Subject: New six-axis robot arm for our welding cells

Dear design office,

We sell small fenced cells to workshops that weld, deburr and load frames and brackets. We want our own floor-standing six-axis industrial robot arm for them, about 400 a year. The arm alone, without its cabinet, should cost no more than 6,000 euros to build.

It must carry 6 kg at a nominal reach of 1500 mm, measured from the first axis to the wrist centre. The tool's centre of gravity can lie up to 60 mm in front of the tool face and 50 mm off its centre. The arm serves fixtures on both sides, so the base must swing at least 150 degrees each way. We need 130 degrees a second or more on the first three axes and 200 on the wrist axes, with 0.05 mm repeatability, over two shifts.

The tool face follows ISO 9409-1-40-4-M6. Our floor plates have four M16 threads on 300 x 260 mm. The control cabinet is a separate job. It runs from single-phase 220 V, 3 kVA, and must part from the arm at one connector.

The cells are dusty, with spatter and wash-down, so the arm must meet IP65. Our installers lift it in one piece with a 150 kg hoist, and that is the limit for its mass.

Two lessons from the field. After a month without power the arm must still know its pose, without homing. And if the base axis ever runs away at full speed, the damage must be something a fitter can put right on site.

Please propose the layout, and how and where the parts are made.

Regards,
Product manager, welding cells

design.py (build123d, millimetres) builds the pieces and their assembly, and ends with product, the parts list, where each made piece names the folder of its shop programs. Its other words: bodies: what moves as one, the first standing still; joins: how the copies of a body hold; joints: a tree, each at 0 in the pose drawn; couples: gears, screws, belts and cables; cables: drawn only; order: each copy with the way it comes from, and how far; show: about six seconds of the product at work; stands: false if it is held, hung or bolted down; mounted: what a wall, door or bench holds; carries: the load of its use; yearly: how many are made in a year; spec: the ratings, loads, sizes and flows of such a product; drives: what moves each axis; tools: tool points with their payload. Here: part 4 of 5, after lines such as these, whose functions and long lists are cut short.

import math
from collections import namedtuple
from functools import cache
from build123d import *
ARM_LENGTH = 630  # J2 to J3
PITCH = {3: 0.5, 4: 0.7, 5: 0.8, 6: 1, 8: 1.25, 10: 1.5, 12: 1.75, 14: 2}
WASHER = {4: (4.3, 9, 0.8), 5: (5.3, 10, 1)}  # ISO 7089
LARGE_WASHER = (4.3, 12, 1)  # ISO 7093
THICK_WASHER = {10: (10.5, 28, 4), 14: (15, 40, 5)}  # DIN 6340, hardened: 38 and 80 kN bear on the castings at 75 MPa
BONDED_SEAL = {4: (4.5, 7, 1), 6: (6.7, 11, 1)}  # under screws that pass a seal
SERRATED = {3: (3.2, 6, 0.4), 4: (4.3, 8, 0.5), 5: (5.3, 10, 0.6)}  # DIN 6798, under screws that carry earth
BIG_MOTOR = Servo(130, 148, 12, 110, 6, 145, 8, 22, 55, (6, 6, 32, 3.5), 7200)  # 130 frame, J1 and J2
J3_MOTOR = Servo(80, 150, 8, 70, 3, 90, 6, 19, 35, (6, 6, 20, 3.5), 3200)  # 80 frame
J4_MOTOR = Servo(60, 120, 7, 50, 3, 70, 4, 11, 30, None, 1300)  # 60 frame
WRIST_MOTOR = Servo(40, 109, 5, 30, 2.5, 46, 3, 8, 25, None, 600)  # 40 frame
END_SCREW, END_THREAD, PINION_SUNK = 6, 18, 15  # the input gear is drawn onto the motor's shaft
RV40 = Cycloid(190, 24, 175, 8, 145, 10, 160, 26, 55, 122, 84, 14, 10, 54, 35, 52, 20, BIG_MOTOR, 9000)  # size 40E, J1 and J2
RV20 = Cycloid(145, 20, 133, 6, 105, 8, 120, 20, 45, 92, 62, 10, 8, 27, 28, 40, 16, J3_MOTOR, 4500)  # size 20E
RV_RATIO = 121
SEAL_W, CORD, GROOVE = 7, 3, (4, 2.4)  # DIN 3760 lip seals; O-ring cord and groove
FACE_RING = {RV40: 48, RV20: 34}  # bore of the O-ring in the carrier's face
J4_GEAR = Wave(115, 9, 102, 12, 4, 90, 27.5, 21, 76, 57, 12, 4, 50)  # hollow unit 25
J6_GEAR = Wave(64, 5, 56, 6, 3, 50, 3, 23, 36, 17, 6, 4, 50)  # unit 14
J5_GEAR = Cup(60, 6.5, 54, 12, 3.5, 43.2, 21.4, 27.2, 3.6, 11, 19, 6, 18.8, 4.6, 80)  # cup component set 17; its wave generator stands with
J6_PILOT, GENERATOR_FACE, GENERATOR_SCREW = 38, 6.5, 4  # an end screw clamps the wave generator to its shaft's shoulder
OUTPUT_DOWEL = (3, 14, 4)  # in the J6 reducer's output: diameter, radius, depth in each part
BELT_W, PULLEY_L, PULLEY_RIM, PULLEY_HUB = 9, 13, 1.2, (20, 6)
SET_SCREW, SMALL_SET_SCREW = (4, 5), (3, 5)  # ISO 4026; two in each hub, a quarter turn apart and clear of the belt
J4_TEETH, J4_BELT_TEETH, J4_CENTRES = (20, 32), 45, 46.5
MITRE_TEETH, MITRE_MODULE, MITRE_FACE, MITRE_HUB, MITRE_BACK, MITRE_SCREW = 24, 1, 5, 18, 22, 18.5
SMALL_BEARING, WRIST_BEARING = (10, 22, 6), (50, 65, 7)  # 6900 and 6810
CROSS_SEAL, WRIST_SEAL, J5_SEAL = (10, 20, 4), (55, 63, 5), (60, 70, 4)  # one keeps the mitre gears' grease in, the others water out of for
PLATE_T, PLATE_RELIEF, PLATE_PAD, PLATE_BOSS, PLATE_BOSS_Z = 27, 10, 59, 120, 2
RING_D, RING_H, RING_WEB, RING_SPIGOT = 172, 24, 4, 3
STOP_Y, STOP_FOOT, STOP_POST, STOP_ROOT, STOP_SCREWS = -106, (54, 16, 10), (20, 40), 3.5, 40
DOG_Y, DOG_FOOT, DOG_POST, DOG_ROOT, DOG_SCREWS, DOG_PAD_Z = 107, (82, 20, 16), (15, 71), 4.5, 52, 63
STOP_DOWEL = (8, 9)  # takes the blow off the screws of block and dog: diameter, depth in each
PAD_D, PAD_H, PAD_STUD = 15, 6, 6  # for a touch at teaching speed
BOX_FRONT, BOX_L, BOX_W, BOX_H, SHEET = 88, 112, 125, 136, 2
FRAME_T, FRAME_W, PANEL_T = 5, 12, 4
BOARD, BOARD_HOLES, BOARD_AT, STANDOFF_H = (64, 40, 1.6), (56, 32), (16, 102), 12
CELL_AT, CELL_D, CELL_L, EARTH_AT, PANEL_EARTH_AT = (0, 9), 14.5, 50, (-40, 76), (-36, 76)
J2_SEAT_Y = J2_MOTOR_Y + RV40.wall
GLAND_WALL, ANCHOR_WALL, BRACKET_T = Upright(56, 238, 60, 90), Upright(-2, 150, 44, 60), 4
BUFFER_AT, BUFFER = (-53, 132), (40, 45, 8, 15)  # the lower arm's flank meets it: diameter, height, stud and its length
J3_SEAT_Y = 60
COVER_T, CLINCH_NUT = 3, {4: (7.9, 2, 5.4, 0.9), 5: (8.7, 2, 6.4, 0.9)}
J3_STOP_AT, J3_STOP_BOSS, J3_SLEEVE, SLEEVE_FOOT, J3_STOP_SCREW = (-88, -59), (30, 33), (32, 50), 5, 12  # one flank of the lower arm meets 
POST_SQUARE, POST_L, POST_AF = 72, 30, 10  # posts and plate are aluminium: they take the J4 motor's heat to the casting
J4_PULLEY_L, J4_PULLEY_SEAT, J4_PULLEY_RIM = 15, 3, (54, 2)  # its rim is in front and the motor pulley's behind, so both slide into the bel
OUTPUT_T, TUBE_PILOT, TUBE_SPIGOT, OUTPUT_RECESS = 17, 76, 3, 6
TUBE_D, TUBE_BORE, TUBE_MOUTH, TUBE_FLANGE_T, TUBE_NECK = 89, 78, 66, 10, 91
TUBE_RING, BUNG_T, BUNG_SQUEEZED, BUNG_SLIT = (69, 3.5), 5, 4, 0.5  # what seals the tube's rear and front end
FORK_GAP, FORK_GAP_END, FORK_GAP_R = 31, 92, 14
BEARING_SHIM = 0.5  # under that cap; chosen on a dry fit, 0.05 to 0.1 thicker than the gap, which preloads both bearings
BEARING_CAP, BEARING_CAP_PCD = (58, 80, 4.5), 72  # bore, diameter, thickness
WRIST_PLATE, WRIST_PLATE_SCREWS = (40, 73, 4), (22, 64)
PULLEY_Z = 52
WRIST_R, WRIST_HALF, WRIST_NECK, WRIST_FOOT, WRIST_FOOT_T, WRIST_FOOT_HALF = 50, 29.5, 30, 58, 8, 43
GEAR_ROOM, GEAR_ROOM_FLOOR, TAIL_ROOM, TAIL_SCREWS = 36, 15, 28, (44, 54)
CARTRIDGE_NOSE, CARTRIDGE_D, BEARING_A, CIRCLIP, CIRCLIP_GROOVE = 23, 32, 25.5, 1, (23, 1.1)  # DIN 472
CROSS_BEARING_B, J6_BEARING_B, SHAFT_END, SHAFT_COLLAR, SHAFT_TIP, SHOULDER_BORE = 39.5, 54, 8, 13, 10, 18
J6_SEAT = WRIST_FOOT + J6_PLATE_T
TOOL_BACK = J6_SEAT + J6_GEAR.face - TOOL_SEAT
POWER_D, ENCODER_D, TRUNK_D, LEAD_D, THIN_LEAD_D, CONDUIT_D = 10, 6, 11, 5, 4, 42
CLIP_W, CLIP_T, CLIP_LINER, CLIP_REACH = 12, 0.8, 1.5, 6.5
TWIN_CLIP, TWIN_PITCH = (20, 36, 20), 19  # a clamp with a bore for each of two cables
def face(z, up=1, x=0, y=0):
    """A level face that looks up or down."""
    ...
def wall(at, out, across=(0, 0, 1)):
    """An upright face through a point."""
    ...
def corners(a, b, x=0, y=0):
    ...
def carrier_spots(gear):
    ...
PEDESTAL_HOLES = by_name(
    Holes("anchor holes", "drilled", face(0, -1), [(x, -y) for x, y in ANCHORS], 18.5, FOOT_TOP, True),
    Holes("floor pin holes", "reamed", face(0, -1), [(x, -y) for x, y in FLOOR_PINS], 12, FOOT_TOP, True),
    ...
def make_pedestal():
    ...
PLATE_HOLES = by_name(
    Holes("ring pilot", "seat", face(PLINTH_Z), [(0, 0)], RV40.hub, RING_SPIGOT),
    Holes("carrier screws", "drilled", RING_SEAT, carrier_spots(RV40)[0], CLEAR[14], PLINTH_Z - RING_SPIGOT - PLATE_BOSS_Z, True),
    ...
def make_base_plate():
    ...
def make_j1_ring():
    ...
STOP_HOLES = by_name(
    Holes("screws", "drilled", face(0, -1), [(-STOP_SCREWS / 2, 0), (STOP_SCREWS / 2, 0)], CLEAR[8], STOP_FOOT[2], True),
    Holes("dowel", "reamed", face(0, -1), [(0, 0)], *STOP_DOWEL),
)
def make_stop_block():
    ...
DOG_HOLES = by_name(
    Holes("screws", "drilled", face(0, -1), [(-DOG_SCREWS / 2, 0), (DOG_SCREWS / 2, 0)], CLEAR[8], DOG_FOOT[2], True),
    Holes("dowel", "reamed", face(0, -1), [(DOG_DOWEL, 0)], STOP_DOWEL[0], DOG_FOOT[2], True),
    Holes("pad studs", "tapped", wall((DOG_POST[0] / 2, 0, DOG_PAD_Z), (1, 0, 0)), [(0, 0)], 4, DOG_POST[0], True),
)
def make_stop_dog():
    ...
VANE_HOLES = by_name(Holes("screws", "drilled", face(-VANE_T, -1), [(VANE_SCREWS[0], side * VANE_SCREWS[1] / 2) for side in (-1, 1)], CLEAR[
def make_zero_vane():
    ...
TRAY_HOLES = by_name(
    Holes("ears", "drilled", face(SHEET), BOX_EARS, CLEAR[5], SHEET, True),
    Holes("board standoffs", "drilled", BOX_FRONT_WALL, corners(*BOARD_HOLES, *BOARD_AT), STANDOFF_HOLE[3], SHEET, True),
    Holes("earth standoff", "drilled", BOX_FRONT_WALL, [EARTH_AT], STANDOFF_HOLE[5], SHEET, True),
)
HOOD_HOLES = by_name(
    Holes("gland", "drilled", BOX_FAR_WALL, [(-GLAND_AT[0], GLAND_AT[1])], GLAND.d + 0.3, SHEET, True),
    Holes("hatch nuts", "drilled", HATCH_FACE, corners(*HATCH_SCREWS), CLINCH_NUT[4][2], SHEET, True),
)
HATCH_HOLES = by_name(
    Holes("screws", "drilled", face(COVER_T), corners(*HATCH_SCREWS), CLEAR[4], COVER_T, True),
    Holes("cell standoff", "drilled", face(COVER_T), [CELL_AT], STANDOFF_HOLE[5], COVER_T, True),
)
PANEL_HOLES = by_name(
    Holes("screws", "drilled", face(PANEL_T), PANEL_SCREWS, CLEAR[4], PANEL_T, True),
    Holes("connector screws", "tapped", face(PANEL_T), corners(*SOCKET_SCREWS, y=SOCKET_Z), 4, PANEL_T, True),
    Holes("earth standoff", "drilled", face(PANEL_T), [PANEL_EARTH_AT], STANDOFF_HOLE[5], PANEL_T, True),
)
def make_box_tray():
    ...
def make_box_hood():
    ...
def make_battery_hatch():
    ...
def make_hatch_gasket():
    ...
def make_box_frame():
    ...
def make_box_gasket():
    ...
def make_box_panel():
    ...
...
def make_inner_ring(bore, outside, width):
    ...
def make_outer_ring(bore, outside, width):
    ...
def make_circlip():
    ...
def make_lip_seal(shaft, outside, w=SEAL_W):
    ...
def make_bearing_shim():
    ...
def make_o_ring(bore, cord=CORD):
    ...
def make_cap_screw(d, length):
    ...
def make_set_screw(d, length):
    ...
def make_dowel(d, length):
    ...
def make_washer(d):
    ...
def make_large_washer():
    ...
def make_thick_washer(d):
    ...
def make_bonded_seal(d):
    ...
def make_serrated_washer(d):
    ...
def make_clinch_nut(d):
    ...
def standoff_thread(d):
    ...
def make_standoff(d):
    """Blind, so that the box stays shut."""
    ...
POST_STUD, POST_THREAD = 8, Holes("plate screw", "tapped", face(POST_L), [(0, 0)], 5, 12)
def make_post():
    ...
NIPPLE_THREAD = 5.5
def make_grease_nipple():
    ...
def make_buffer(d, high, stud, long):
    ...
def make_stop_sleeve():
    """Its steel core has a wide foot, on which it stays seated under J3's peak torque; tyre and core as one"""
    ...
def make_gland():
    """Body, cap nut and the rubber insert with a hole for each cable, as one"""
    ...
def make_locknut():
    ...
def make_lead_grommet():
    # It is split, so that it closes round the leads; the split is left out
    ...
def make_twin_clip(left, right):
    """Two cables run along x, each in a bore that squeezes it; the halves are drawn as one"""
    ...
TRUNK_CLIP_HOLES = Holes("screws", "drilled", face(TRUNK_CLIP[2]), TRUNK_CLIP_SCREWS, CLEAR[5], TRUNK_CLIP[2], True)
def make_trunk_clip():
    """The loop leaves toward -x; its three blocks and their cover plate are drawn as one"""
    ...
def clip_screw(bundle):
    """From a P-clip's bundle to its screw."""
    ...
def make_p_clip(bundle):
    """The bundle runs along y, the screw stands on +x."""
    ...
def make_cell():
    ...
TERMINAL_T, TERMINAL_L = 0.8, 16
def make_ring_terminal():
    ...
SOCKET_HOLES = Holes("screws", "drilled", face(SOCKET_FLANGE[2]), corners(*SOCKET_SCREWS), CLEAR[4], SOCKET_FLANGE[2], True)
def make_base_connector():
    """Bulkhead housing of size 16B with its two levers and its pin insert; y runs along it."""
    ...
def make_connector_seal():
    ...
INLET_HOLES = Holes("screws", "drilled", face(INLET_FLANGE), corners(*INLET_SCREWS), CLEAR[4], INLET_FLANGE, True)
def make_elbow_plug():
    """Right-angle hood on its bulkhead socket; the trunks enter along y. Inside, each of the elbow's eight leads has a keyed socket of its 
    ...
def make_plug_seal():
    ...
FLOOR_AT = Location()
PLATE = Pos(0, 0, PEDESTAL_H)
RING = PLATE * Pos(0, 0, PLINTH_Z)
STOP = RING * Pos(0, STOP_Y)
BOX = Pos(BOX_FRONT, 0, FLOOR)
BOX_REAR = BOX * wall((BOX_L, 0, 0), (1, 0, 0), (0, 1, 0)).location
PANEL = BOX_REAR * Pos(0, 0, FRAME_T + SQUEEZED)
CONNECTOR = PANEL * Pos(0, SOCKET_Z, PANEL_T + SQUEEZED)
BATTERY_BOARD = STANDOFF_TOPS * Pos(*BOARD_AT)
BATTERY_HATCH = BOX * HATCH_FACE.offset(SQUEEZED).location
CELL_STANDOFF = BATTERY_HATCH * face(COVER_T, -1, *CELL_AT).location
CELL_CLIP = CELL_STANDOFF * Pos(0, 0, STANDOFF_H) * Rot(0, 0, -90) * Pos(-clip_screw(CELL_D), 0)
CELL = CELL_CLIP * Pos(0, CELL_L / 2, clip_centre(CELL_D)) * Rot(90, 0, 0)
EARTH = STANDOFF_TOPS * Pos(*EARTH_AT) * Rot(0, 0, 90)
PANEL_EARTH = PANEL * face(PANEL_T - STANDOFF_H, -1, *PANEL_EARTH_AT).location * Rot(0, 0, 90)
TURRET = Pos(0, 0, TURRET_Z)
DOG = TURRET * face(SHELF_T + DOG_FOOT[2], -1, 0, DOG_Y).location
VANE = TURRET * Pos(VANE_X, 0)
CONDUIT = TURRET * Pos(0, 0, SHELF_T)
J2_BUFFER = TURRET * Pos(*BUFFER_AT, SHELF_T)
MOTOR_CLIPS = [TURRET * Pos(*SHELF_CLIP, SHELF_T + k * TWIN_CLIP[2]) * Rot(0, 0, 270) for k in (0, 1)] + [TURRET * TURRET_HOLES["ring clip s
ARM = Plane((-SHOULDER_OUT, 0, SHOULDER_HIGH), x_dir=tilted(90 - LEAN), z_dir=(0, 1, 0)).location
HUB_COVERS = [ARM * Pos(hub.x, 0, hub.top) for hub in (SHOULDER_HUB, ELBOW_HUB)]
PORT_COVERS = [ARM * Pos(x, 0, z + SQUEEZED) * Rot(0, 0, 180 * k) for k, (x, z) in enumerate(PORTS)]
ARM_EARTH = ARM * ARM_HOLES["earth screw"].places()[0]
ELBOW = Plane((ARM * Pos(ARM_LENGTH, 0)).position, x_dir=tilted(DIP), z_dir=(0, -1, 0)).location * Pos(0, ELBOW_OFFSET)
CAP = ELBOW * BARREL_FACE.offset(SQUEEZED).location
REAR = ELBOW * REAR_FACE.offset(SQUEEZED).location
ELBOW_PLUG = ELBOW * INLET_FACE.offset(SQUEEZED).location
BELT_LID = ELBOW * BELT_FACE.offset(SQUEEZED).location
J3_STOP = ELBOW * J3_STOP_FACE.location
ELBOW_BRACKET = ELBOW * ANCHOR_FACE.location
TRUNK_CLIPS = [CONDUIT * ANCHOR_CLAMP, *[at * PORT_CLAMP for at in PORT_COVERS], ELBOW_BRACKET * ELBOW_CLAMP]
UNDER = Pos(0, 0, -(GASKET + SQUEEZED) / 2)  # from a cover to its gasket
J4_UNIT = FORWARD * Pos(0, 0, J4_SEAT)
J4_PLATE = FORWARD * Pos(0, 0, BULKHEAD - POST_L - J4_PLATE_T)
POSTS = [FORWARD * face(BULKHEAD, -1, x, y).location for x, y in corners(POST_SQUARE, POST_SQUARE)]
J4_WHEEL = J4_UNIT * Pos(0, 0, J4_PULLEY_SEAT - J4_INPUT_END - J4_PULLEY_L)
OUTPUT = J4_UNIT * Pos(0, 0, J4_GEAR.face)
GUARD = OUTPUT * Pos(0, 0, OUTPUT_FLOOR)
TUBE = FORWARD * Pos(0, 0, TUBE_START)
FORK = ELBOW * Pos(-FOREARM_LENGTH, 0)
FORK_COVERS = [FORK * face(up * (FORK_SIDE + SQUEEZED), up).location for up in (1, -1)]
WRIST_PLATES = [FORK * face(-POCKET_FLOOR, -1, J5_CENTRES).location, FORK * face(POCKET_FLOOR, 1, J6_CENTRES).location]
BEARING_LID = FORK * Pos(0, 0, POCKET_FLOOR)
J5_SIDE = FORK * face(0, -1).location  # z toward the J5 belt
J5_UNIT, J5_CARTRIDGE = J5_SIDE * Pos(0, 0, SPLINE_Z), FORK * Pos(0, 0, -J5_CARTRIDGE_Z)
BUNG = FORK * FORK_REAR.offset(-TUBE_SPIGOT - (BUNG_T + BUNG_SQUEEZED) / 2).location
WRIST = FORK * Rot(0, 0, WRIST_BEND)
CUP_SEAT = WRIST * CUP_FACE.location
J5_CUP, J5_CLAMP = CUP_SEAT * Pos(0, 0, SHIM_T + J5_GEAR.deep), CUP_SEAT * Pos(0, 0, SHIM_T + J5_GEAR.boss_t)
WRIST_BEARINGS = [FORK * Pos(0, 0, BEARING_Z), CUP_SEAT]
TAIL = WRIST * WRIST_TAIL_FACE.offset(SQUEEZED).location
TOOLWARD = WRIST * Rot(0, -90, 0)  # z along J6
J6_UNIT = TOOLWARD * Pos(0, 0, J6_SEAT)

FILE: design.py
TOOL = TOOLWARD * Pos(0, 0, TOOL_BACK)
CROSS_SHAFT, J6_SHAFT = WRIST, TOOLWARD * Rot(0, 0, 180 / MITRE_TEETH)

# ---- The drives
CASE = {"J1": TURRET * J1_SEAT.location, "J2": TURRET * J2_SEAT.location, "J3": ELBOW * J3_SEAT.location}
CARRIER = {"J1": CASE["J1"] * Rot(0, 0, 180), "J2": ARM * Pos(0, 0, J2_SEAT_Y), "J3": ARM * Pos(ARM_LENGTH, 0, J3_SEAT_Y)}
CYCLOID = {"J1": RV40, "J2": RV40, "J3": RV20}
MOTOR = {joint: CASE[joint] * Pos(0, 0, -gear.wall) for joint, gear in CYCLOID.items()}
MOTOR.update(J4=J4_PLATE * Pos(0, -J4_CENTRES), J5=WRIST_PLATES[0] * Rot(0, 0, 90), J6=WRIST_PLATES[1] * Rot(0, 0, 90))
SERVO = {"J1": BIG_MOTOR, "J2": BIG_MOTOR, "J3": J3_MOTOR, "J4": J4_MOTOR, "J5": WRIST_MOTOR, "J6": WRIST_MOTOR}
BELT = {"J4": J4_WHEEL * Pos(0, 0, J4_PULLEY_L / 2) * Rot(0, 0, -90), "J5": FORK * face(-PULLEY_Z - PULLEY_L / 2, -1).location, "J6": FORK * Pos(0, 0, PULLEY_Z + PULLEY_L / 2)}
MOTOR_PULLEY = {joint: BELT[joint] * Pos(centres, 0) * Rot(0, 0, 180 / teeth[1]) for joint, (_, teeth, _, centres) in BELTS.items()}
ROTOR = {**MOTOR, **{joint: Location(MOTOR[joint].position, at.orientation) for joint, at in MOTOR_PULLEY.items()}}
CROSS_PULLEY = CROSS_SHAFT * Pos(0, 0, PULLEY_Z + PULLEY_L / 2)
CARTRIDGES = [(WRIST, CROSS_STEPS), (TOOLWARD, J6_STEPS), (J5_CARTRIDGE, J5_STEPS)]
BEARING_PLACES = [frame * Pos(0, 0, z) for frame, steps in CARTRIDGES for z in (BEARING_A, steps.bearing)]
GLANDS, GLAND_WALLS = [BOX * HOOD_HOLES["gland"].places()[0] * Rot(0, 0, 180), CONDUIT * CONDUIT_HOLES["gland"].places()[0]], (SHEET, BRACKET_T)


def seal_place(joint):
    return MOTOR[joint] * Pos(0, 0, SERVO[joint].pilot_h + 1.5)


def pilot_ring_place(joint):
    return CASE[joint] * Pos(0, 0, -CYCLOID[joint].pilot_h / 2)


def face_ring_place(joint):
    return CARRIER[joint] * Pos(0, 0, CYCLOID[joint].face - GROOVE[1] + CORD / 2)


# ---- Fasteners: each set with the body that carries it
# Cap screws are class 12.9. Screws and set screws go in with medium thread-locker; plugs, nipples, and the metal joints that have no gasket, with anaerobic sealant
Fasteners = namedtuple("Fasteners", "body size make sizes places")


def on(frames, holes, lift=0):
    return [frame * at for frame in (frames if isinstance(frames, list) else [frames]) for at in holes.places(lift)]


def screws(body, d, length, places):
    return Fasteners(body, f"ISO4762 M{d}x{length}", make_cap_screw, (d, length), places)


def set_screws(body, d, length, places):
    return Fasteners(body, f"ISO4026 M{d}x{length}", make_set_screw, (d, length), places)


def dowels(body, d, length, places):
    return Fasteners(body, f"ISO2338 {d}x{length}", make_dowel, (d, length), places)


def washers(body, d, places):
    return Fasteners(body, f"ISO7089 M{d}", make_washer, (d,), places)


def thick_washers(d, places):
    return Fasteners("lower arm", "hardened washer DIN 6340, {} x {} x {}".format(*THICK_WASHER[d]), make_thick_washer, (d,), places)


def serrated(body, d, places):
    return Fasteners(body, f"serrated lock washer DIN 6798 A M{d}", make_serrated_washer, (d,), places)


def standoffs(d, places):
    return Fasteners("base", f"blind clinch standoff M{d}, {STANDOFF_H} long, zinc-plated steel", make_standoff, (d,), places)


def clinch_nuts(body, d, places):
    """Behind a sheet whose far side these places lie on."""
    return Fasteners(body, f"CLINCH M{d}", make_clinch_nut, (d,), [at * face(0, -1).location for at in places])


def bonded_seals(body, d, places):
    return Fasteners(body, "bonded seal M{}, {} x {} x {}, nitrile, 400 bar".format(d, *BONDED_SEAL[d]), make_bonded_seal, (d,), places)


def over(places, washer):
    return [at * Pos(0, 0, washer[2]) for at in places]


def on_clips(clips):
    return [at * Pos(0, 0, TWIN_CLIP[2]) for at in clips]


def large_washers(body, places):
    return Fasteners(body, "large washer ISO 7093, {} x {} x {}".format(*LARGE_WASHER), make_large_washer, (), places)


def end_screw_place(joint):
    return [CASE[joint] * Pos(0, 0, pinion_ends(CYCLOID[joint])[2])]


J4_SLOTS = [J4_PLATE * face(0, -1, x, y).location for x, y in corners(POST_SQUARE, POST_SQUARE)]
J5_SLOTS, J6_SLOTS = ([plate * Pos(x, y, WRIST_PLATE[2]) for x, y in corners(*WRIST_PLATE_SCREWS)] for plate in WRIST_PLATES)
BOX_EAR_SEATS, PANEL_SEATS, CONNECTOR_SEATS, PLUG_SEATS = on(BOX, TRAY_HOLES["ears"]), on(PANEL, PANEL_HOLES["screws"]), on(CONNECTOR, SOCKET_HOLES), on(ELBOW_PLUG, INLET_HOLES)
J2_SCREW_SEATS, J3_SCREW_SEATS = (on(ARM, ARM_HOLES[f"{joint} carrier screws"]) for joint in ("J2", "J3"))
CAP_SEATS, REAR_SEATS, HATCH_SEATS = on(CAP, CAP_HOLES["screws"]), on(REAR, REAR_COVER_HOLES["screws"]), on(BATTERY_HATCH, HATCH_HOLES["screws"])
J5_GENERATOR_SEAT, GENERATOR_SEAT = [J5_CARTRIDGE * Pos(0, 0, J5_GENERATOR_FACE)], [J6_SHAFT * Pos(0, 0, J6_SEAT + GENERATOR_FACE)]
NEAR_SEATS, FAR_SEATS = (on(cover, COVER_HOLES["screws"]) for cover in FORK_COVERS)
FASTENERS = {
    "Plate dowel": dowels("base", 8, 20, on(FLOOR_AT, PEDESTAL_HOLES["plate dowels"], -9.5)),
    "Plate screw": screws("base", 10, 45, on(PLATE, PLATE_HOLES["corner screws"])),
    "Stop screw": screws("base", 8, 25, [STOP * Pos(x, y, STOP_FOOT[2]) for x, y in STOP_HOLES["screws"].spots]),
    "Stop dowel": dowels("base", STOP_DOWEL[0], 20, on(PLATE, PLATE_HOLES["stop dowel"], -11.5)),
    "J1 dowel": dowels("base", RV40.dowel, 30, on(PLATE, PLATE_HOLES["carrier dowel"], -12)),
    "J1 carrier screw": screws("base", 14, 55, [PLATE * face(PLATE_BOSS_Z, -1, x, y).location for x, y in carrier_spots(RV40)[0]]),
    "J1 drain plug": set_screws("base", 6, 6, [RING * face(0.5 - RING_SPIGOT, -1).location]),
    "Board standoff": standoffs(3, on(BOX, TRAY_HOLES["board standoffs"], -SHEET)),
    "Box standoff": standoffs(5, on(BOX, TRAY_HOLES["earth standoff"], -SHEET)),
    "Cell standoff": standoffs(5, [CELL_STANDOFF]),
    "Hatch nut": clinch_nuts("base", 4, on(BOX, HOOD_HOLES["hatch nuts"], -SHEET)),
    "Hatch screw seal": bonded_seals("base", 4, HATCH_SEATS),
    "Hatch screw": screws("base", 4, 10, over(HATCH_SEATS, BONDED_SEAL[4])),
    "Panel standoff": standoffs(5, [PANEL * face(PANEL_T, -1, *PANEL_EARTH_AT).location]),
    "Panel earth screw": screws("base", 5, 8, [PANEL_EARTH * Pos(0, 0, TERMINAL_T)]),
    "Board screw": screws("base", 3, 6, [BATTERY_BOARD * Pos(x, y, BOARD[2]) for x, y in corners(*BOARD_HOLES)]),
    "Cell clip screw": screws("base", 5, 8, [CELL_CLIP * Pos(clip_screw(CELL_D), 0, 2 * CLIP_T)]),
    "Earth screw": screws("base", 5, 8, [EARTH * Pos(0, 0, TERMINAL_T)]),
    "Box washer": serrated("base", 5, BOX_EAR_SEATS),
    "Box screw": screws("base", 5, 12, over(BOX_EAR_SEATS, SERRATED[5])),
    "Panel screw seal": bonded_seals("base", 4, PANEL_SEATS),
    "Panel screw": screws("base", 4, 10, over(PANEL_SEATS, BONDED_SEAL[4])),
    "Connector screw seal": bonded_seals("base", 4, CONNECTOR_SEATS),
    "Connector screw": screws("base", 4, 10, over(CONNECTOR_SEATS, BONDED_SEAL[4])),
    "J1 case screw": screws("turret", 8, 40, on(CASE["J1"], case_holes(RV40))),
    "J2 case screw": screws("turret", 8, 40, on(CASE["J2"], case_holes(RV40))),
    "J1 motor screw": screws("turret", 8, 25, on(MOTOR["J1"], motor_screw_holes(BIG_MOTOR))),
    "J2 motor screw": screws("turret", 8, 25, on(MOTOR["J2"], motor_screw_holes(BIG_MOTOR))),
    "J1 end screw seal": bonded_seals("J1 rotor", END_SCREW, end_screw_place("J1")),
    "J1 end screw": screws("J1 rotor", END_SCREW, 55, over(end_screw_place("J1"), BONDED_SEAL[END_SCREW])),
    "J2 end screw seal": bonded_seals("J2 rotor", END_SCREW, end_screw_place("J2")),
    "J2 end screw": screws("J2 rotor", END_SCREW, 55, over(end_screw_place("J2"), BONDED_SEAL[END_SCREW])),
    "Dog dowel": dowels("turret", STOP_DOWEL[0], 20, on(DOG, DOG_HOLES["dowel"], -DOG_FOOT[2] - 10)),
    "Dog screw": screws("turret", 8, 30, on(DOG, DOG_HOLES["screws"])),
    "Vane screw": screws("turret", 4, 8, on(VANE, VANE_HOLES["screws"])),
    "Shelf clip screw": screws("turret", 5, 50, on_clips(MOTOR_CLIPS[1:2])),
    "Turret clip screw": screws("turret", 5, 50, on(TRUNK_CLIPS[0], TRUNK_CLIP_HOLES)),
    "Ring clip screw": screws("turret", 5, 30, on_clips(MOTOR_CLIPS[2:])),
    "Conduit screw": screws("turret", 6, 16, on(CONDUIT, CONDUIT_HOLES["screws"])),
    "J1 vent plug": set_screws("turret", 6, 6, on(TURRET, TURRET_HOLES["J1 grease vent"], -0.5)),
    "J2 dowel": dowels("lower arm", RV40.dowel, 24, on(ARM, ARM_HOLES["J2 carrier dowel"], -14)),
    "J3 dowel": dowels("lower arm", RV20.dowel, 20, on(ARM, ARM_HOLES["J3 carrier dowel"], -12)),
    "J2 carrier washer": thick_washers(14, J2_SCREW_SEATS),
    "J2 carrier screw": screws("lower arm", 14, 40, over(J2_SCREW_SEATS, THICK_WASHER[14])),
    "J3 carrier washer": thick_washers(10, J3_SCREW_SEATS),
    "J3 carrier screw": screws("lower arm", 10, 30, over(J3_SCREW_SEATS, THICK_WASHER[10])),
    "Arm earth screw": screws("lower arm", 5, 6, [ARM_EARTH * Pos(0, 0, TERMINAL_T)]),
    "Arm grease plug": set_screws("lower arm", 6, 6, on(ARM, ARM_HOLES["J2 grease outlet"], -0.5) + on(ARM, ARM_HOLES["J3 grease outlet"], -0.5)),
    "Hub cover screw": screws("lower arm", 4, 10, on(HUB_COVERS[0], hub_cover_holes("J2")["screws"]) + on(HUB_COVERS[1], hub_cover_holes("J3")["screws"])),
    "Hub clip nut": clinch_nuts("lower arm", 5, on(PORT_COVERS, PORT_HOLES["clinch nuts"], -COVER_T)),
    "Hub clip screw": screws("lower arm", 5, 50, on(TRUNK_CLIPS[1:3], TRUNK_CLIP_HOLES)),
    "Port screw": screws("lower arm", 4, 10, on(PORT_COVERS, PORT_HOLES["screws"])),
    "J3 case screw": screws("elbow", 6, 30, on(CASE["J3"], case_holes(RV20))),
    "J3 motor screw": screws("elbow", 6, 18, on(MOTOR["J3"], motor_screw_holes(J3_MOTOR))),
    "J3 end screw seal": bonded_seals("J3 rotor", END_SCREW, end_screw_place("J3")),
    "J3 end screw": screws("J3 rotor", END_SCREW, 35, over(end_screw_place("J3"), BONDED_SEAL[END_SCREW])),
    "Cap washer": serrated("elbow", 5, CAP_SEATS),
    "Cap screw": screws("elbow", 5, 18, over(CAP_SEATS, SERRATED[5])),
    "Rear cover washer": serrated("elbow", 4, REAR_SEATS),
    "Rear cover screw": screws("elbow", 4, 14, over(REAR_SEATS, SERRATED[4])),
    "Belt cover screw": screws("elbow", 4, 10, on(BELT_LID, BELT_COVER_HOLES["screws"])),
    "Elbow bracket screw": screws("elbow", 5, 12, on(ELBOW_BRACKET, ANCHOR_HOLES["screws"])),
    "Elbow clip screw": screws("elbow", 5, 50, on(TRUNK_CLIPS[3], TRUNK_CLIP_HOLES)),
    "J3 stop screw": screws("elbow", J3_STOP_SCREW, 70, [J3_STOP * Pos(0, 0, J3_SLEEVE[1])]),
    "Plug screw seal": bonded_seals("elbow", 4, PLUG_SEATS),
    "Plug screw": screws("elbow", 4, 12, over(PLUG_SEATS, BONDED_SEAL[4])),
    "J4 motor screw": screws("elbow", 4, 14, on(MOTOR["J4"], motor_screw_holes(J4_MOTOR))),
    "J4 plate washer": washers("elbow", 5, J4_SLOTS),
    "J4 plate screw": screws("elbow", 5, 16, over(J4_SLOTS, WASHER[5])),
    "J4 case screw": screws("elbow", 4, 20, on(J4_UNIT, wave_case_holes(J4_GEAR))),
    "J4 set screw": set_screws("J4 rotor", *SET_SCREW, set_screw_places(MOTOR_PULLEY["J4"], -HUB_Z, J4_MOTOR.shaft)),
    "J4 pulley screw": screws("J4 input", 3, 16, on(J4_WHEEL, J4_PULLEY_HOLES["screws"])),
    "J4 output screw": screws("forearm", 4, 16, on(OUTPUT, OUTPUT_HOLES["reducer screws"])),
    "Guard screw": screws("forearm", 3, 8, on(GUARD, GUARD_HOLES["screws"])),
    "Rear tube dowel": dowels("forearm", 4, 16, on(OUTPUT, OUTPUT_HOLES["tube dowel"], -7.5)),
    "Front tube dowel": dowels("forearm", 4, 16, on(FORK, FORK_HOLES["tube dowel"], -7.5)),
    "Rear tube screw": screws("forearm", 5, 20, [TUBE * Pos(x, y, TUBE_FLANGE_T) for x, y in TUBE_HOLES["rear screws"].spots]),
    "Front tube screw": screws("forearm", 5, 20, on(FORK, FORK_HOLES["tube screws"], TUBE_FLANGE_T)),
    "J5 case screw": screws("forearm", 4, 14, on(J5_SIDE, J5_HOUSING_HOLES["screws"])),
    "J5 cap screw": screws("forearm", 3, 16, on(J5_CARTRIDGE, J5_CAP_HOLES["screws"])),
    "Bearing cap screw": screws("forearm", 3, 10, on(BEARING_LID, BEARING_CAP_HOLES["screws"])),
    "J5 motor screw": screws("forearm", 3, 10, on(MOTOR["J5"], motor_screw_holes(WRIST_MOTOR))),
    "J6 motor screw": screws("forearm", 3, 10, on(MOTOR["J6"], motor_screw_holes(WRIST_MOTOR))),
    "J5 plate washer": washers("forearm", 4, J5_SLOTS),
    "J6 plate washer": washers("forearm", 4, J6_SLOTS),
    "J5 plate screw": screws("forearm", 4, 14, over(J5_SLOTS, WASHER[4])),
    "J6 plate screw": screws("forearm", 4, 14, over(J6_SLOTS, WASHER[4])),
    "Near cover washer": serrated("forearm", 3, NEAR_SEATS),
    "Far cover washer": serrated("forearm", 3, FAR_SEATS),
    "Near cover screw": screws("forearm", 3, 12, over(NEAR_SEATS, SERRATED[3])),
    "Far cover screw": screws("forearm", 3, 12, over(FAR_SEATS, SERRATED[3])),
    "J5 motor set screw": set_screws("J5 rotor", *SET_SCREW, set_screw_places(MOTOR_PULLEY["J5"], -HUB_Z, WRIST_MOTOR.shaft)),
    "J6 motor set screw": set_screws("J6 rotor", *SET_SCREW, set_screw_places(MOTOR_PULLEY["J6"], -HUB_Z, WRIST_MOTOR.shaft)),
    "J5 input set screw": set_screws("J5 input", *SMALL_SET_SCREW, set_screw_places(BELT["J5"], J5_PULLEY_SCREW, SHAFT_END, SMALL_SET_SCREW)),
    "J5 generator set screw": set_screws("J5 input", *SMALL_SET_SCREW, set_screw_places(J5_UNIT, J5_GEAR.width - GENERATOR_SET_Z, SHAFT_END, SMALL_SET_SCREW)),
    "J5 end washer": large_washers("J5 input", J5_GENERATOR_SEAT),
    "J5 end screw": screws("J5 input", GENERATOR_SCREW, 10, over(J5_GENERATOR_SEAT, LARGE_WASHER)),
    "J6 pulley set screw": set_screws("cross shaft", *SET_SCREW, set_screw_places(CROSS_PULLEY, HUB_Z, SHAFT_END)),
    "Cross shaft set screw": set_screws("cross shaft", *SET_SCREW, set_screw_places(CROSS_SHAFT, MITRE_SCREW, SHAFT_END)),
    "J6 shaft set screw": set_screws("J6 input", *SET_SCREW, set_screw_places(J6_SHAFT, MITRE_SCREW, SHAFT_END)),
    "J6 end washer": large_washers("J6 input", GENERATOR_SEAT),
    "J6 end screw": screws("J6 input", GENERATOR_SCREW, 10, over(GENERATOR_SEAT, LARGE_WASHER)),
    "Wrist grease plug": set_screws("wrist", 6, 6, on(WRIST, WRIST_HOLES["grease plug"], -0.5)),
    "J5 output screw": screws("wrist", 3, 12, [WRIST * Pos(x, y, -GEAR_ROOM_FLOOR) for x, y in WRIST_HOLES["J5 output screws"].spots]),
    "Trunnion screw": screws("wrist", 3, 25, on(WRIST, TRUNNION_HOLES["screws"])),
    "J6 housing screw": screws("wrist", 5, 18, on(TOOLWARD, J6_HOUSING_HOLES["screws"])),
    "J6 case screw": screws("wrist", 3, 12, on(J6_UNIT, wave_case_holes(J6_GEAR))),
    "Tail cap screw": screws("wrist", 3, 10, on(TAIL, TAIL_CAP_HOLES["screws"])),
    "Tool flange dowel": dowels("flange", OUTPUT_DOWEL[0], 2 * OUTPUT_DOWEL[2], [J6_UNIT * Pos(0, OUTPUT_DOWEL[1], J6_GEAR.face - OUTPUT_DOWEL[2])]),

    "Tool flange screw": screws("flange", J6_GEAR.hub_screw, 10, on(TOOL, TOOL_HOLES["screws"])),
}


def fitted(name):
    fasteners = FASTENERS[name]
    return [at * fasteners.make(*fasteners.sizes) for at in fasteners.places]


if __name__ == "__main__":
    assembly = Compound(children=[
        FLOOR_AT * make_pedestal(),  # Pedestal-1
        PLATE * make_base_plate(),  # Base plate-1
        RING * make_j1_ring(),  # J1 ring-1
        STOP * make_stop_block(),  # Stop block-1
        BOX * make_box_tray(),  # Box tray-1
        BOX * make_box_hood(),  # Box hood-1
        BOX_REAR * make_box_frame(),  # Box frame-1
        PANEL * UNDER * make_box_gasket(),  # Box gasket-1
        PANEL * make_box_panel(),  # Box panel-1
        CONNECTOR * UNDER * make_connector_seal(),  # Connector seal-1
        CONNECTOR * make_base_connector(),  # Base connector-1
        BATTERY_BOARD * make_battery_board(),  # Battery board-1
        BATTERY_HATCH * UNDER * make_hatch_gasket(),  # Hatch gasket-1
        BATTERY_HATCH * make_battery_hatch(),  # Battery hatch-1
        CELL * make_cell(),  # Encoder cell-1
        CELL_CLIP * make_p_clip(CELL_D),  # Cell clip-1
        *[at * make_ring_terminal() for at in (EARTH, ARM_EARTH, PANEL_EARTH)],  # Earth terminal
        *[at * make_gland() for at in GLANDS],  # Gland
        *[at * Pos(0, 0, -t) * make_locknut() for at, t in zip(GLANDS, GLAND_WALLS)],  # Gland nut
        TURRET * make_turret(),  # Turret-1
        DOG * make_stop_dog(),  # Stop dog-1
        *[DOG * wall((side * DOG_POST[0] / 2, 0, DOG_PAD_Z), (side, 0, 0)).location * make_buffer(PAD_D, PAD_H, 4, PAD_STUD) for side in (1, -1)],  # Stop pad
        VANE * make_zero_vane(),  # Zero vane-1
        J2_BUFFER * make_buffer(*BUFFER),  # J2 buffer-1
        CONDUIT * make_conduit_bracket(),  # Conduit bracket-1
        *[at * make_twin_clip(POWER_D, ENCODER_D) for at in MOTOR_CLIPS],  # Motor cable clip
        *[at * make_trunk_clip() for at in TRUNK_CLIPS],  # Trunk clip
        *[at * make_grease_nipple() for at in on(TURRET, TURRET_HOLES["J1 grease inlet"], 1) + on(TURRET, TURRET_HOLES["J2 grease inlet"], 0.5) + on(ELBOW, ELBOW_HOLES["J3 grease inlet"], 0.5)],  # Grease nipple
        *[CASE[joint] * make_cycloid_case(RV40) for joint in ("J1", "J2")],  # Large reducer case
        *[CARRIER[joint] * make_cycloid_carrier(RV40) for joint in ("J1", "J2")],  # Large reducer carrier
        *[CASE[joint] * make_input_gear(RV40) for joint in ("J1", "J2")],  # Large reducer input gear
        *[pilot_ring_place(joint) * make_o_ring(pilot_ring(RV40)) for joint in ("J1", "J2")],  # Large pilot O-ring
        *[face_ring_place(joint) * make_o_ring(FACE_RING[RV40]) for joint in ("J1", "J2")],  # Large face O-ring
        *[seal_place(joint) * make_lip_seal(RV40.sleeve, RV40.seal) for joint in ("J1", "J2")],  # Large lip seal
        *[MOTOR[joint] * make_motor_housing(BIG_MOTOR) for joint in ("J1", "J2")],  # Large motor housing
        *[MOTOR[joint] * make_motor_stator(BIG_MOTOR) for joint in ("J1", "J2")],  # Large motor stator
        *[MOTOR[joint] * make_motor_brake(BIG_MOTOR) for joint in ("J1", "J2")],  # Large motor brake
        *[MOTOR[joint] * make_motor_encoder(BIG_MOTOR) for joint in ("J1", "J2")],  # Large motor encoder
        *[ROTOR[joint] * make_motor_rotor(BIG_MOTOR) for joint in ("J1", "J2")],  # Large motor rotor
        *[ROTOR[joint] * key_place(BIG_MOTOR) * make_key(BIG_MOTOR) for joint in ("J1", "J2")],  # Large key
        ARM * make_lower_arm(),  # Lower arm-1
        HUB_COVERS[0] * make_shoulder_cover(),  # Shoulder cover-1
        HUB_COVERS[1] * make_elbow_hub_cover(),  # Elbow hub cover-1
        *[at * UNDER * make_port_gasket() for at in PORT_COVERS],  # Port gasket
        *[at * make_port_cover() for at in PORT_COVERS],  # Port cover
        ELBOW * make_elbow_housing(),  # Elbow housing-1
        CASE["J3"] * make_cycloid_case(RV20),  # J3 reducer case-1
        CARRIER["J3"] * make_cycloid_carrier(RV20),  # J3 reducer carrier-1
        CASE["J3"] * make_input_gear(RV20),  # J3 reducer input gear-1
        pilot_ring_place("J3") * make_o_ring(pilot_ring(RV20)),  # J3 pilot O-ring-1
        face_ring_place("J3") * make_o_ring(FACE_RING[RV20]),  # J3 face O-ring-1
        seal_place("J3") * make_lip_seal(RV20.sleeve, RV20.seal),  # J3 lip seal-1
        MOTOR["J3"] * make_motor_housing(J3_MOTOR),  # J3 motor housing-1
        MOTOR["J3"] * make_motor_stator(J3_MOTOR),  # J3 motor stator-1
        MOTOR["J3"] * make_motor_brake(J3_MOTOR),  # J3 motor brake-1
        MOTOR["J3"] * make_motor_encoder(J3_MOTOR),  # J3 motor encoder-1
        ROTOR["J3"] * make_motor_rotor(J3_MOTOR),  # J3 motor rotor-1
        ROTOR["J3"] * key_place(J3_MOTOR) * make_key(J3_MOTOR),  # J3 key-1
        CAP * UNDER * make_cap_gasket(),  # Cap gasket-1
        CAP * make_j3_cap(),  # J3 cap-1
        REAR * UNDER * make_rear_gasket(),  # Rear gasket-1
        REAR * make_rear_cover(),  # Rear cover-1
        ELBOW_PLUG * UNDER * make_plug_seal(),  # Plug seal-1
        ELBOW_PLUG * make_elbow_plug(),  # Elbow plug-1
        BELT_LID * UNDER * make_belt_gasket(),  # Belt gasket-1
        BELT_LID * make_belt_cover(),  # Belt cover-1
        ELBOW_BRACKET * make_elbow_bracket(),  # Elbow bracket-1
        J3_STOP * make_stop_sleeve(),  # J3 stop sleeve-1
        *[at * make_post() for at in POSTS],  # Motor post
        J4_PLATE * make_j4_motor_plate(),  # J4 motor plate-1
        J4_PLATE * make_lead_grommet(),  # Lead grommet-1
        MOTOR["J4"] * make_motor_housing(J4_MOTOR),  # J4 motor housing-1
        MOTOR["J4"] * make_motor_stator(J4_MOTOR),  # J4 motor stator-1
        MOTOR["J4"] * make_motor_brake(J4_MOTOR),  # J4 motor brake-1
        MOTOR["J4"] * make_motor_encoder(J4_MOTOR),  # J4 motor encoder-1
        ROTOR["J4"] * make_motor_rotor(J4_MOTOR),  # J4 motor rotor-1
        MOTOR_PULLEY["J4"] * make_pulley(J4_MOTOR_PULLEY),  # J4 motor pulley-1
        BELT["J4"] * make_belt("J4"),  # J4 belt-1
        J4_WHEEL * make_j4_pulley(),  # J4 pulley-1
        J4_UNIT * make_wave_housing(J4_GEAR),  # J4 reducer housing-1
        J4_UNIT * make_wave_output(J4_GEAR),  # J4 reducer output-1
        J4_UNIT * make_wave_input(J4_GEAR),  # J4 reducer input shaft-1
        OUTPUT * make_j4_output_flange(),  # J4 output flange-1
        GUARD * make_guard_tube(),  # Guard tube-1
        GUARD * Pos(0, 0, (OUTPUT_RECESS - TUBE_SPIGOT) / 2) * make_o_ring(*TUBE_RING),  # Tube O-ring-1
        TUBE * make_forearm_tube(),  # Forearm tube-1
        BUNG * make_lead_bung(),  # Lead bung-1
        FORK * make_fork(),  # Fork-1
        *[at * UNDER * make_fork_gasket() for at in FORK_COVERS],  # Fork gasket
        *[at * make_fork_cover() for at in FORK_COVERS],  # Fork cover
        *[at * make_wrist_motor_plate() for at in WRIST_PLATES],  # Wrist motor plate
        *[MOTOR[joint] * make_motor_housing(WRIST_MOTOR) for joint in ("J5", "J6")],  # Wrist motor housing
        *[MOTOR[joint] * make_motor_stator(WRIST_MOTOR) for joint in ("J5", "J6")],  # Wrist motor stator
        *[MOTOR[joint] * make_motor_brake(WRIST_MOTOR) for joint in ("J5", "J6")],  # Wrist motor brake
        *[MOTOR[joint] * make_motor_encoder(WRIST_MOTOR) for joint in ("J5", "J6")],  # Wrist motor encoder
        *[ROTOR[joint] * make_motor_rotor(WRIST_MOTOR) for joint in ("J5", "J6")],  # Wrist motor rotor
        MOTOR_PULLEY["J5"] * make_pulley(J5_MOTOR_PULLEY),  # J5 motor pulley-1
        MOTOR_PULLEY["J6"] * make_pulley(WRIST_MOTOR_PULLEY),  # Wrist motor pulley-1
        BELT["J5"] * make_j5_pulley(),  # J5 pulley-1
        CROSS_PULLEY * make_pulley(WRIST_PULLEY),  # Wrist pulley-1
        BELT["J5"] * make_belt("J5"),  # J5 belt-1
        BELT["J6"] * make_belt("J6"),  # J6 belt-1
        J5_SIDE * make_j5_housing(),  # J5 housing-1
        J5_UNIT * make_circular_spline(),  # J5 reducer circular spline-1
        J5_CUP * make_flexspline(),  # J5 reducer flexspline-1
        J5_UNIT * Pos(0, 0, J5_GEAR.width) * Rot(180, 0, -90) * make_cup_generator(),  # J5 reducer wave generator-1
        CUP_SEAT * make_friction_shim(),  # J5 friction shim-1
        J5_CLAMP * make_j5_clamp_ring(),  # J5 clamp ring-1
        J5_CARTRIDGE * make_j5_cap(),  # J5 cap-1
        J5_CARTRIDGE * make_j5_shaft(),  # J5 shaft-1
        J5_SIDE * Pos(0, 0, WRIST_HALF - J5_SEAL[2]) * make_lip_seal(*J5_SEAL),  # J5 seal-1
        *[at * make_outer_ring(*WRIST_BEARING) for at in WRIST_BEARINGS],  # Wrist bearing outer ring
        *[at * make_inner_ring(*WRIST_BEARING) for at in WRIST_BEARINGS],  # Wrist bearing inner ring
        WRIST_BEARINGS[0] * Pos(0, 0, WRIST_BEARING[2]) * make_bearing_shim(),  # Bearing shim-1
        BEARING_LID * make_bearing_cap(),  # Bearing cap-1
        FORK * face(FORK_GAP + WRIST_SEAL[2], -1).location * make_lip_seal(*WRIST_SEAL),  # Wrist seal-1
        WRIST * make_wrist_body(),  # Wrist body-1
        TAIL * UNDER * make_tail_gasket(),  # Tail gasket-1
        TAIL * make_tail_cap(),  # Tail cap-1
        WRIST * make_trunnion(),  # Trunnion-1
        WRIST * face(CROSS_SEAL_Z + CROSS_SEAL[2], -1).location * make_lip_seal(*CROSS_SEAL),  # Cross shaft seal-1
        TOOLWARD * make_j6_housing(),  # J6 housing-1
        CROSS_SHAFT * make_cross_shaft(),  # Cross shaft-1
        J6_SHAFT * make_j6_shaft(),  # J6 shaft-1
        *[at * make_mitre_gear() for at in (CROSS_SHAFT, J6_SHAFT)],  # Mitre gear
        *[at * make_outer_ring(*SMALL_BEARING) for at in BEARING_PLACES],  # Shaft bearing outer ring
        *[at * make_inner_ring(*SMALL_BEARING) for at in BEARING_PLACES],  # Shaft bearing inner ring
        *[at * Pos(0, 0, BEARING_A - CIRCLIP) * make_circlip() for at, _ in CARTRIDGES],  # Circlip
        J6_UNIT * make_wave_housing(J6_GEAR),  # J6 reducer housing-1
        J6_UNIT * make_wave_output(J6_GEAR),  # J6 reducer output-1
        J6_SHAFT * Pos(0, 0, J6_SEAT) * make_wave_input(J6_GEAR),  # J6 reducer wave generator-1
        TOOL * make_tool_flange(),  # Tool flange-1
        *fitted("Plate dowel"),  # Plate dowel
        *fitted("Plate screw"),  # Plate screw
        *fitted("Stop screw"),  # Stop screw
        *fitted("Stop dowel"),  # Stop dowel
        *fitted("J1 dowel"),  # J1 dowel
        *fitted("J1 carrier screw"),  # J1 carrier screw
        *fitted("J1 drain plug"),  # J1 drain plug
        *fitted("Board standoff"),  # Board standoff
        *fitted("Box standoff"),  # Box standoff
        *fitted("Cell standoff"),  # Cell standoff
        *fitted("Hatch nut"),  # Hatch nut
        *fitted("Hatch screw seal"),  # Hatch screw seal
        *fitted("Hatch screw"),  # Hatch screw
        *fitted("Panel standoff"),  # Panel standoff
        *fitted("Panel earth screw"),  # Panel earth screw
        *fitted("Board screw"),  # Board screw
        *fitted("Cell clip screw"),  # Cell clip screw
        *fitted("Earth screw"),  # Earth screw
        *fitted("Box washer"),  # Box washer
        *fitted("Box screw"),  # Box screw
        *fitted("Panel screw seal"),  # Panel screw seal
        *fitted("Panel screw"),  # Panel screw
        *fitted("Connector screw seal"),  # Connector screw seal
        *fitted("Connector screw"),  # Connector screw
        *fitted("J1 case screw"),  # J1 case screw
        *fitted("J2 case screw"),  # J2 case screw
        *fitted("J1 motor screw"),  # J1 motor screw
        *fitted("J2 motor screw"),  # J2 motor screw
        *fitted("J1 end screw seal"),  # J1 end screw seal
        *fitted("J1 end screw"),  # J1 end screw
        *fitted("J2 end screw seal"),  # J2 end screw seal
        *fitted("J2 end screw"),  # J2 end screw
        *fitted("Dog dowel"),  # Dog dowel
        *fitted("Dog screw"),  # Dog screw
        *fitted("Vane screw"),  # Vane screw
        *fitted("Shelf clip screw"),  # Shelf clip screw
        *fitted("Turret clip screw"),  # Turret clip screw
        *fitted("Ring clip screw"),  # Ring clip screw
        *fitted("Conduit screw"),  # Conduit screw
        *fitted("J1 vent plug"),  # J1 vent plug
        *fitted("J2 dowel"),  # J2 dowel
        *fitted("J3 dowel"),  # J3 dowel
        *fitted("J2 carrier washer"),  # J2 carrier washer
        *fitted("J2 carrier screw"),  # J2 carrier screw
        *fitted("J3 carrier washer"),  # J3 carrier washer
        *fitted("J3 carrier screw"),  # J3 carrier screw
        *fitted("Arm earth screw"),  # Arm earth screw
        *fitted("Arm grease plug"),  # Arm grease plug
        *fitted("Hub cover screw"),  # Hub cover screw
        *fitted("Hub clip nut"),  # Hub clip nut
        *fitted("Hub clip screw"),  # Hub clip screw
        *fitted("Port screw"),  # Port screw
        *fitted("J3 case screw"),  # J3 case screw
        *fitted("J3 motor screw"),  # J3 motor screw
        *fitted("J3 end screw seal"),  # J3 end screw seal
        *fitted("J3 end screw"),  # J3 end screw
        *fitted("Cap washer"),  # Cap washer
        *fitted("Cap screw"),  # Cap screw
        *fitted("Rear cover washer"),  # Rear cover washer
        *fitted("Rear cover screw"),  # Rear cover screw
        *fitted("Belt cover screw"),  # Belt cover screw
        *fitted("Elbow bracket screw"),  # Elbow bracket screw
        *fitted("Elbow clip screw"),  # Elbow clip screw
        *fitted("J3 stop screw"),  # J3 stop screw
        *fitted("Plug screw seal"),  # Plug screw seal
        *fitted("Plug screw"),  # Plug screw
        *fitted("J4 motor screw"),  # J4 motor screw
        *fitted("J4 plate washer"),  # J4 plate washer
        *fitted("J4 plate screw"),  # J4 plate screw
        *fitted("J4 case screw"),  # J4 case screw
        *fitted("J4 set screw"),  # J4 set screw
        *fitted("J4 pulley screw"),  # J4 pulley screw
        *fitted("J4 output screw"),  # J4 output screw
        *fitted("Guard screw"),  # Guard screw
        *fitted("Rear tube dowel"),  # Rear tube dowel
        *fitted("Front tube dowel"),  # Front tube dowel
        *fitted("Rear tube screw"),  # Rear tube screw
        *fitted("Front tube screw"),  # Front tube screw
        *fitted("J5 case screw"),  # J5 case screw
        *fitted("J5 cap screw"),  # J5 cap screw
        *fitted("Bearing cap screw"),  # Bearing cap screw
        *fitted("J5 motor screw"),  # J5 motor screw
        *fitted("J6 motor screw"),  # J6 motor screw
        *fitted("J5 plate washer"),  # J5 plate washer
        *fitted("J6 plate washer"),  # J6 plate washer
        *fitted("J5 plate screw"),  # J5 plate screw
        *fitted("J6 plate screw"),  # J6 plate screw
        *fitted("Near cover washer"),  # Near cover washer
        *fitted("Far cover washer"),  # Far cover washer
        *fitted("Near cover screw"),  # Near cover screw
        *fitted("Far cover screw"),  # Far cover screw
        *fitted("J5 motor set screw"),  # J5 motor set screw
        *fitted("J6 motor set screw"),  # J6 motor set screw
        *fitted("J5 input set screw"),  # J5 input set screw
        *fitted("J5 generator set screw"),  # J5 generator set screw
        *fitted("J5 end washer"),  # J5 end washer
        *fitted("J5 end screw"),  # J5 end screw
        *fitted("J6 pulley set screw"),  # J6 pulley set screw
        *fitted("Cross shaft set screw"),  # Cross shaft set screw
        *fitted("J6 shaft set screw"),  # J6 shaft set screw
        *fitted("J6 end washer"),  # J6 end washer
        *fitted("J6 end screw"),  # J6 end screw
        *fitted("Wrist grease plug"),  # Wrist grease plug
        *fitted("J5 output screw"),  # J5 output screw
        *fitted("Trunnion screw"),  # Trunnion screw
        *fitted("J6 housing screw"),  # J6 housing screw
        *fitted("J6 case screw"),  # J6 case screw
        *fitted("Tail cap screw"),  # Tail cap screw
        *fitted("Tool flange dowel"),  # Tool flange dowel
        *fitted("Tool flange screw"),  # Tool flange screw
    ])


# ================================================================ The product

ORANGE, BLACK, GREY, MOTOR_GREY = "#ff6414 paint", "#1c1c1e paint", "#626266 paint", "#4a4a4a paint"


def made(folder, material, finish):
    return {"folder": folder, "material": material, "finish": finish}


def bought(name, material, finish, grams, *threads, **more):
    return {"bought": name, "material": material, "finish": finish, "grams": round(grams, 1 if grams > 1 else 2), **({"threads": [t for group in threads for t in group]} if threads else {}), **more}


def numbers(vector):
    return [round(v, 4) + 0 for v in vector]


def thread(d, start, end, male=False, pitch=None):
    return [{"male": male, "d": d, "pitch": pitch or PITCH[d], "from": numbers(start), "to": numbers(end)}]


def tapped(holes):
    return [t for at in holes.places() for t in thread(holes.d, at.position, (at * Pos(0, 0, -holes.depth)).position)]


def servo(name, motor, watts, torque):
    unit = f"AC servo motor, {motor.side} frame, 200 V {watts} W, {torque} N m, 3000 rpm, with 24 V brake and 17-bit absolute encoder"
    return {
        f"{name} motor housing": bought(unit, "aluminium", MOTOR_GREY, 0.3 * motor.grams),
        f"{name} motor stator": bought(unit, "electrical steel", "copper", 0.38 * motor.grams),
        f"{name} motor brake": bought(unit, "steel", "zinc steel", 0.1 * motor.grams),
        f"{name} motor encoder": bought(unit, "FR4", "green plastic", 0.02 * motor.grams),
        f"{name} motor rotor": bought(unit, "steel", "bright steel", 0.2 * motor.grams, *([tapped(end_thread(motor))] if motor.key else [])),
    }


def cycloidal(name, gear, size, torque):
    unit, key = f"cycloidal reducer, size {size}, {RV_RATIO} to 1, {torque} N m, with main bearings and input gear", gear.motor.key
    return {
        f"{name} reducer case": bought(unit, "alloy steel", ORANGE, 0.43 * gear.grams),
        f"{name} reducer carrier": bought(unit, "alloy steel", "bright steel", 0.54 * gear.grams, tapped(carrier_threads(gear))),
        f"{name} reducer input gear": bought(unit, "alloy steel", "blackened steel", 0.03 * gear.grams),
        f"{name} pilot O-ring": {"bought": f"ORING {pilot_ring(gear)}x{CORD}"},
        f"{name} face O-ring": {"bought": f"ORING {FACE_RING[gear]}x{CORD}"},
        f"{name} lip seal": bought(f"rotary shaft seal {gear.sleeve} x {gear.seal} x {SEAL_W}, type A, nbr", "rubber", "black rubber", gear.seal / 3),
        f"{name} key": bought(f"parallel key DIN6885 A {key[0]} x {key[1]} x {key[2]}, steel C45", "steel C45", "bright steel", 0.0075 * math.prod(key[:3])),
    }


def strain_wave(joint, gear, unit, grams, shaft="input shaft", finish="grey steel"):
    unit = f"strain wave reducer, {unit}"
    return {
        f"{joint} reducer housing": bought(unit, "alloy steel", finish, grams[0]),
        f"{joint} reducer output": bought(unit, "bearing steel", "bright steel", grams[1], tapped(wave_threads(gear))),
        f"{joint} reducer {shaft}": bought(unit, "alloy steel", "bright steel", grams[2], *([tapped(J4_INPUT_THREADS)] if gear is J4_GEAR else [])),
    }


def belt_piece(joint):
    belt, _, count, _ = BELTS[joint]
    return bought(f"timing belt round-tooth {belt.pitch} mm, {BELT_W} wide, endless, {belt.pitch * count} long, {count} teeth", "rubber", "black rubber", 0.007 * belt.pitch**2 * count, flexible=True)


def set_screw_threads(z, bore, hub, screw=SET_SCREW):
    return [thread(screw[0], (x * hub / 2, y * hub / 2, z), (x * bore / 2, y * bore / 2, z)) for x, y in ((1, 0), (0, 1))]


def pulley_piece(kind, grams):
    rims = ("no flange", "one flange", "two flanges")[len(kind.rims)]
    return bought(f"timing pulley HTD {kind.belt.pitch}M, {kind.teeth} teeth, {BELT_W} mm belt, bore {kind.bore}, hub for two set screws, {rims}", "aluminium 6061", "aluminium", grams,
                  *set_screw_threads(kind.hub * HUB_Z, kind.bore, PULLEY_HUB[0]))


def buffer_piece(d, high, stud, long, grams):
    return bought(f"polyurethane stop buffer {d} x {high}, 90 Shore A, stud M{stud} x {long}", "rubber", "black rubber", grams, thread(stud, (0, 0, 0), (0, 0, -long), True))


def seal_piece(sizes, lips, grams):
    return bought("rotary shaft seal {} x {} x {}, {}, nbr".format(*sizes, lips), "rubber", "black rubber", grams)


def twin_clip_piece(left, right):
    return bought(f"twin cable clamp, split, for {left} and {right} mm, M5 centre screw", "PA6", "black plastic", 12)


def fastener_piece(f):
    if f.make in (make_standoff, make_bonded_seal, make_serrated_washer, make_large_washer, make_thick_washer):
        threads = [tapped(standoff_thread(*f.sizes))] if f.make is make_standoff else []
        return bought(f.size, "zinc steel", "zinc steel", 0.0078 * f.make(*f.sizes).volume, *threads)
    return {"bought": f.size, **({"finish": "blackened steel"} if f.make in (make_cap_screw, make_set_screw) else {})}


CUP_SET = f"strain wave reducer, cup component set 17, {J5_GEAR.ratio} to 1, 22 N m"
PIECES = {
    "Pedestal": made("pedestal", "cast iron", BLACK),
    "Base plate": made("base_plate", "cast iron", BLACK),
    "J1 ring": made("j1_ring", "aluminium 6061-T6", ORANGE),
    "Stop block": made("stop_block", "alloy steel 42CrMo4", GREY),
    "Stop dog": made("stop_dog", "mild steel S235", GREY),
    "Conduit bracket": made("conduit_bracket", "mild steel S235", "zinc steel"),
    "Zero vane": made("zero_vane", "steel DC01", "zinc steel"),
    "Box tray": made("box_tray", "steel DC01", GREY),
    "Box hood": made("box_hood", "steel DC01", GREY),
    "Box frame": made("box_frame", "mild steel S235", GREY),
    "Box gasket": made("box_gasket", "rubber NBR", "black rubber"),
    "Box panel": made("box_panel", "mild steel S235", GREY),
    "Battery hatch": made("battery_hatch", "mild steel S235", GREY),
    "Hatch gasket": made("hatch_gasket", "rubber NBR", "black rubber"),
    "Battery board": made("battery_board", "FR4", "green"),
    "Turret": made("turret", "ductile iron", ORANGE),
    "Lower arm": made("lower_arm", "aluminium A356", ORANGE),
    "Shoulder cover": made("shoulder_cover", "aluminium 5052-H32", ORANGE),
    "Elbow hub cover": made("elbow_hub_cover", "aluminium 5052-H32", ORANGE),
    "Port cover": made("port_cover", "aluminium 5052-H32", ORANGE),
    "Port gasket": made("port_gasket", "rubber NBR", "black rubber"),
    "Elbow housing": made("elbow_housing", "aluminium A356", ORANGE),
    "J3 cap": made("j3_cap", "aluminium A356", ORANGE),
    "Cap gasket": made("cap_gasket", "rubber NBR", "black rubber"),
    "Rear cover": made("rear_cover", "aluminium A356", ORANGE),
    "Rear gasket": made("rear_gasket", "rubber NBR", "black rubber"),
    "Elbow bracket": made("elbow_bracket", "mild steel S235", "zinc steel"),
    "Belt cover": made("belt_cover", "aluminium 5052-H32", ORANGE),
    "Belt gasket": made("belt_gasket", "rubber NBR", "black rubber"),
    "J4 motor plate": made("j4_motor_plate", "aluminium 5052-H32", "aluminium"),
    "J4 pulley": made("j4_pulley", "aluminium 6061-T6", "aluminium"),
    "J4 output flange": made("j4_output_flange", "aluminium 6061-T6", ORANGE),
    "Guard tube": made("guard_tube", "acetal (POM)", "white plastic"),
    "Forearm tube": made("forearm_tube", "aluminium A356", ORANGE),
    "Lead bung": made("lead_bung", "rubber NBR", "black rubber"),
    "Fork": made("fork", "aluminium A356", ORANGE),
    "Fork cover": made("fork_cover", "aluminium A356", ORANGE),
    "Fork gasket": made("fork_gasket", "rubber NBR", "black rubber"),
    "Wrist motor plate": made("wrist_motor_plate", "mild steel S235", "zinc steel"),
    "Wrist body": made("wrist_body", "aluminium 6061-T6", ORANGE),
    "Tail cap": made("tail_cap", "aluminium 5052-H32", ORANGE),
    "Tail gasket": made("tail_gasket", "rubber NBR", "black rubber"),
    "Trunnion": made("trunnion", "steel C45", "blackened steel"),
    "Bearing cap": made("bearing_cap", "aluminium 6061-T6", "aluminium"),
    "J5 housing": made("j5_housing", "steel C45", "blackened steel"),
    "J5 clamp ring": made("j5_clamp_ring", "steel C45", "blackened steel"),
    "J5 cap": made("j5_cap", "steel C45", "blackened steel"),
    "J5 shaft": made("j5_shaft", "steel C45", "blackened steel"),
    "J5 pulley": made("j5_pulley", "aluminium 6061-T6", "aluminium"),
    "J6 housing": made("j6_housing", "aluminium 6061-T6", ORANGE),
    "Cross shaft": made("cross_shaft", "steel C45", "blackened steel"),
    "J6 shaft": made("j6_shaft", "steel C45", "blackened steel"),
    "Tool flange": made("tool_flange", "steel C45", "blackened steel"),
    **servo("Large", BIG_MOTOR, 1500, 4.8),
    **servo("J3", J3_MOTOR, 750, 2.4),
    **servo("J4", J4_MOTOR, 200, 0.64),
    **servo("Wrist", WRIST_MOTOR, 100, 0.32),
    **cycloidal("Large", RV40, "40E", 412),
    **cycloidal("J3", RV20, "20E", 167),
    **strain_wave("J4", J4_GEAR, "hollow unit 25, 50 to 1, 39 N m, bore 29", (1428, 420, 200)),
    "J5 reducer circular spline": bought(CUP_SET, "cast iron", "grey steel", 75),
    "J5 reducer flexspline": bought(CUP_SET, "alloy steel", "bright steel", 30),
    "J5 reducer wave generator": bought(CUP_SET, "bearing steel", "bright steel", 45, *set_screw_threads(GENERATOR_SET_Z, SHAFT_END, J5_GEAR.hub, SMALL_SET_SCREW)),
    "J5 friction shim": bought("diamond-coated friction shim for a size 17 flexspline, friction 0.4", "spring steel", "grey steel", 0.7),  # six M3 hold 84 N m on it
    **strain_wave("J6", J6_GEAR, "high-torque unit 14, 50 to 1, 7 N m", (220, 100, 40), "wave generator", MOTOR_GREY),
    **{f"{joint} belt": belt_piece(joint) for joint in BELTS},
    "J4 motor pulley": pulley_piece(J4_MOTOR_PULLEY, 26),
    "J5 motor pulley": pulley_piece(J5_MOTOR_PULLEY, 39),
    "Wrist motor pulley": pulley_piece(WRIST_MOTOR_PULLEY, 38),
    "Wrist pulley": pulley_piece(WRIST_PULLEY, 40),
    "Mitre gear": bought(f"mitre gear, module {MITRE_MODULE}, {MITRE_TEETH} teeth, bore {SHAFT_END}, hardened", "alloy steel", "blackened steel", 24, *set_screw_threads(MITRE_SCREW, SHAFT_END, MITRE_HUB)),
    "Shaft bearing inner ring": bought("ball bearing 6900-2RS, 10 x 22 x 6", "bearing steel", "bright steel", 3.5),
    "Shaft bearing outer ring": bought("ball bearing 6900-2RS, 10 x 22 x 6", "bearing steel", "bright steel", 6),
    "Cross shaft seal": seal_piece(CROSS_SEAL, "type A", 2),
    "Wrist seal": seal_piece(WRIST_SEAL, "type AS, with dust lip", 5),
    "J5 seal": seal_piece(J5_SEAL, "type A", 7),
    "Wrist bearing inner ring": bought("ball bearing 6810-2RS, 50 x 65 x 7", "bearing steel", "bright steel", 20),
    "Wrist bearing outer ring": bought("ball bearing 6810-2RS, 50 x 65 x 7", "bearing steel", "bright steel", 32),
    "Bearing shim": bought(f"shim ring {BEARING_CAP[0]} x {WRIST_BEARING[1]} x {BEARING_SHIM}, from a set in steps of 0.05", "steel", "bright steel", 2.7),
    "Circlip": bought("bore circlip DIN 472 22 x 1, groove 23 x 1.1", "spring steel", "blackened spring steel", 1),
    "Motor post": bought(f"male-female hexagon standoff M5 x {POST_L} + {POST_STUD}, {POST_AF} across flats, aluminium", "aluminium 6061", "aluminium", 7, thread(5, (0, 0, 0), (0, 0, -POST_STUD), True), tapped(POST_THREAD)),
    "Grease nipple": bought("short cone-head grease nipple M6", "zinc steel", "zinc steel", 3.1, thread(6, (0, 0, 0), (0, 0, -NIPPLE_THREAD), True)),
    "Stop pad": buffer_piece(PAD_D, PAD_H, 4, PAD_STUD, 3),
    "J2 buffer": buffer_piece(*BUFFER, 95),
    "J3 stop sleeve": bought("polyurethane stop sleeve {} x {} on a flanged steel core, for M{}".format(*J3_SLEEVE, J3_STOP_SCREW), "rubber", "black rubber", 105),
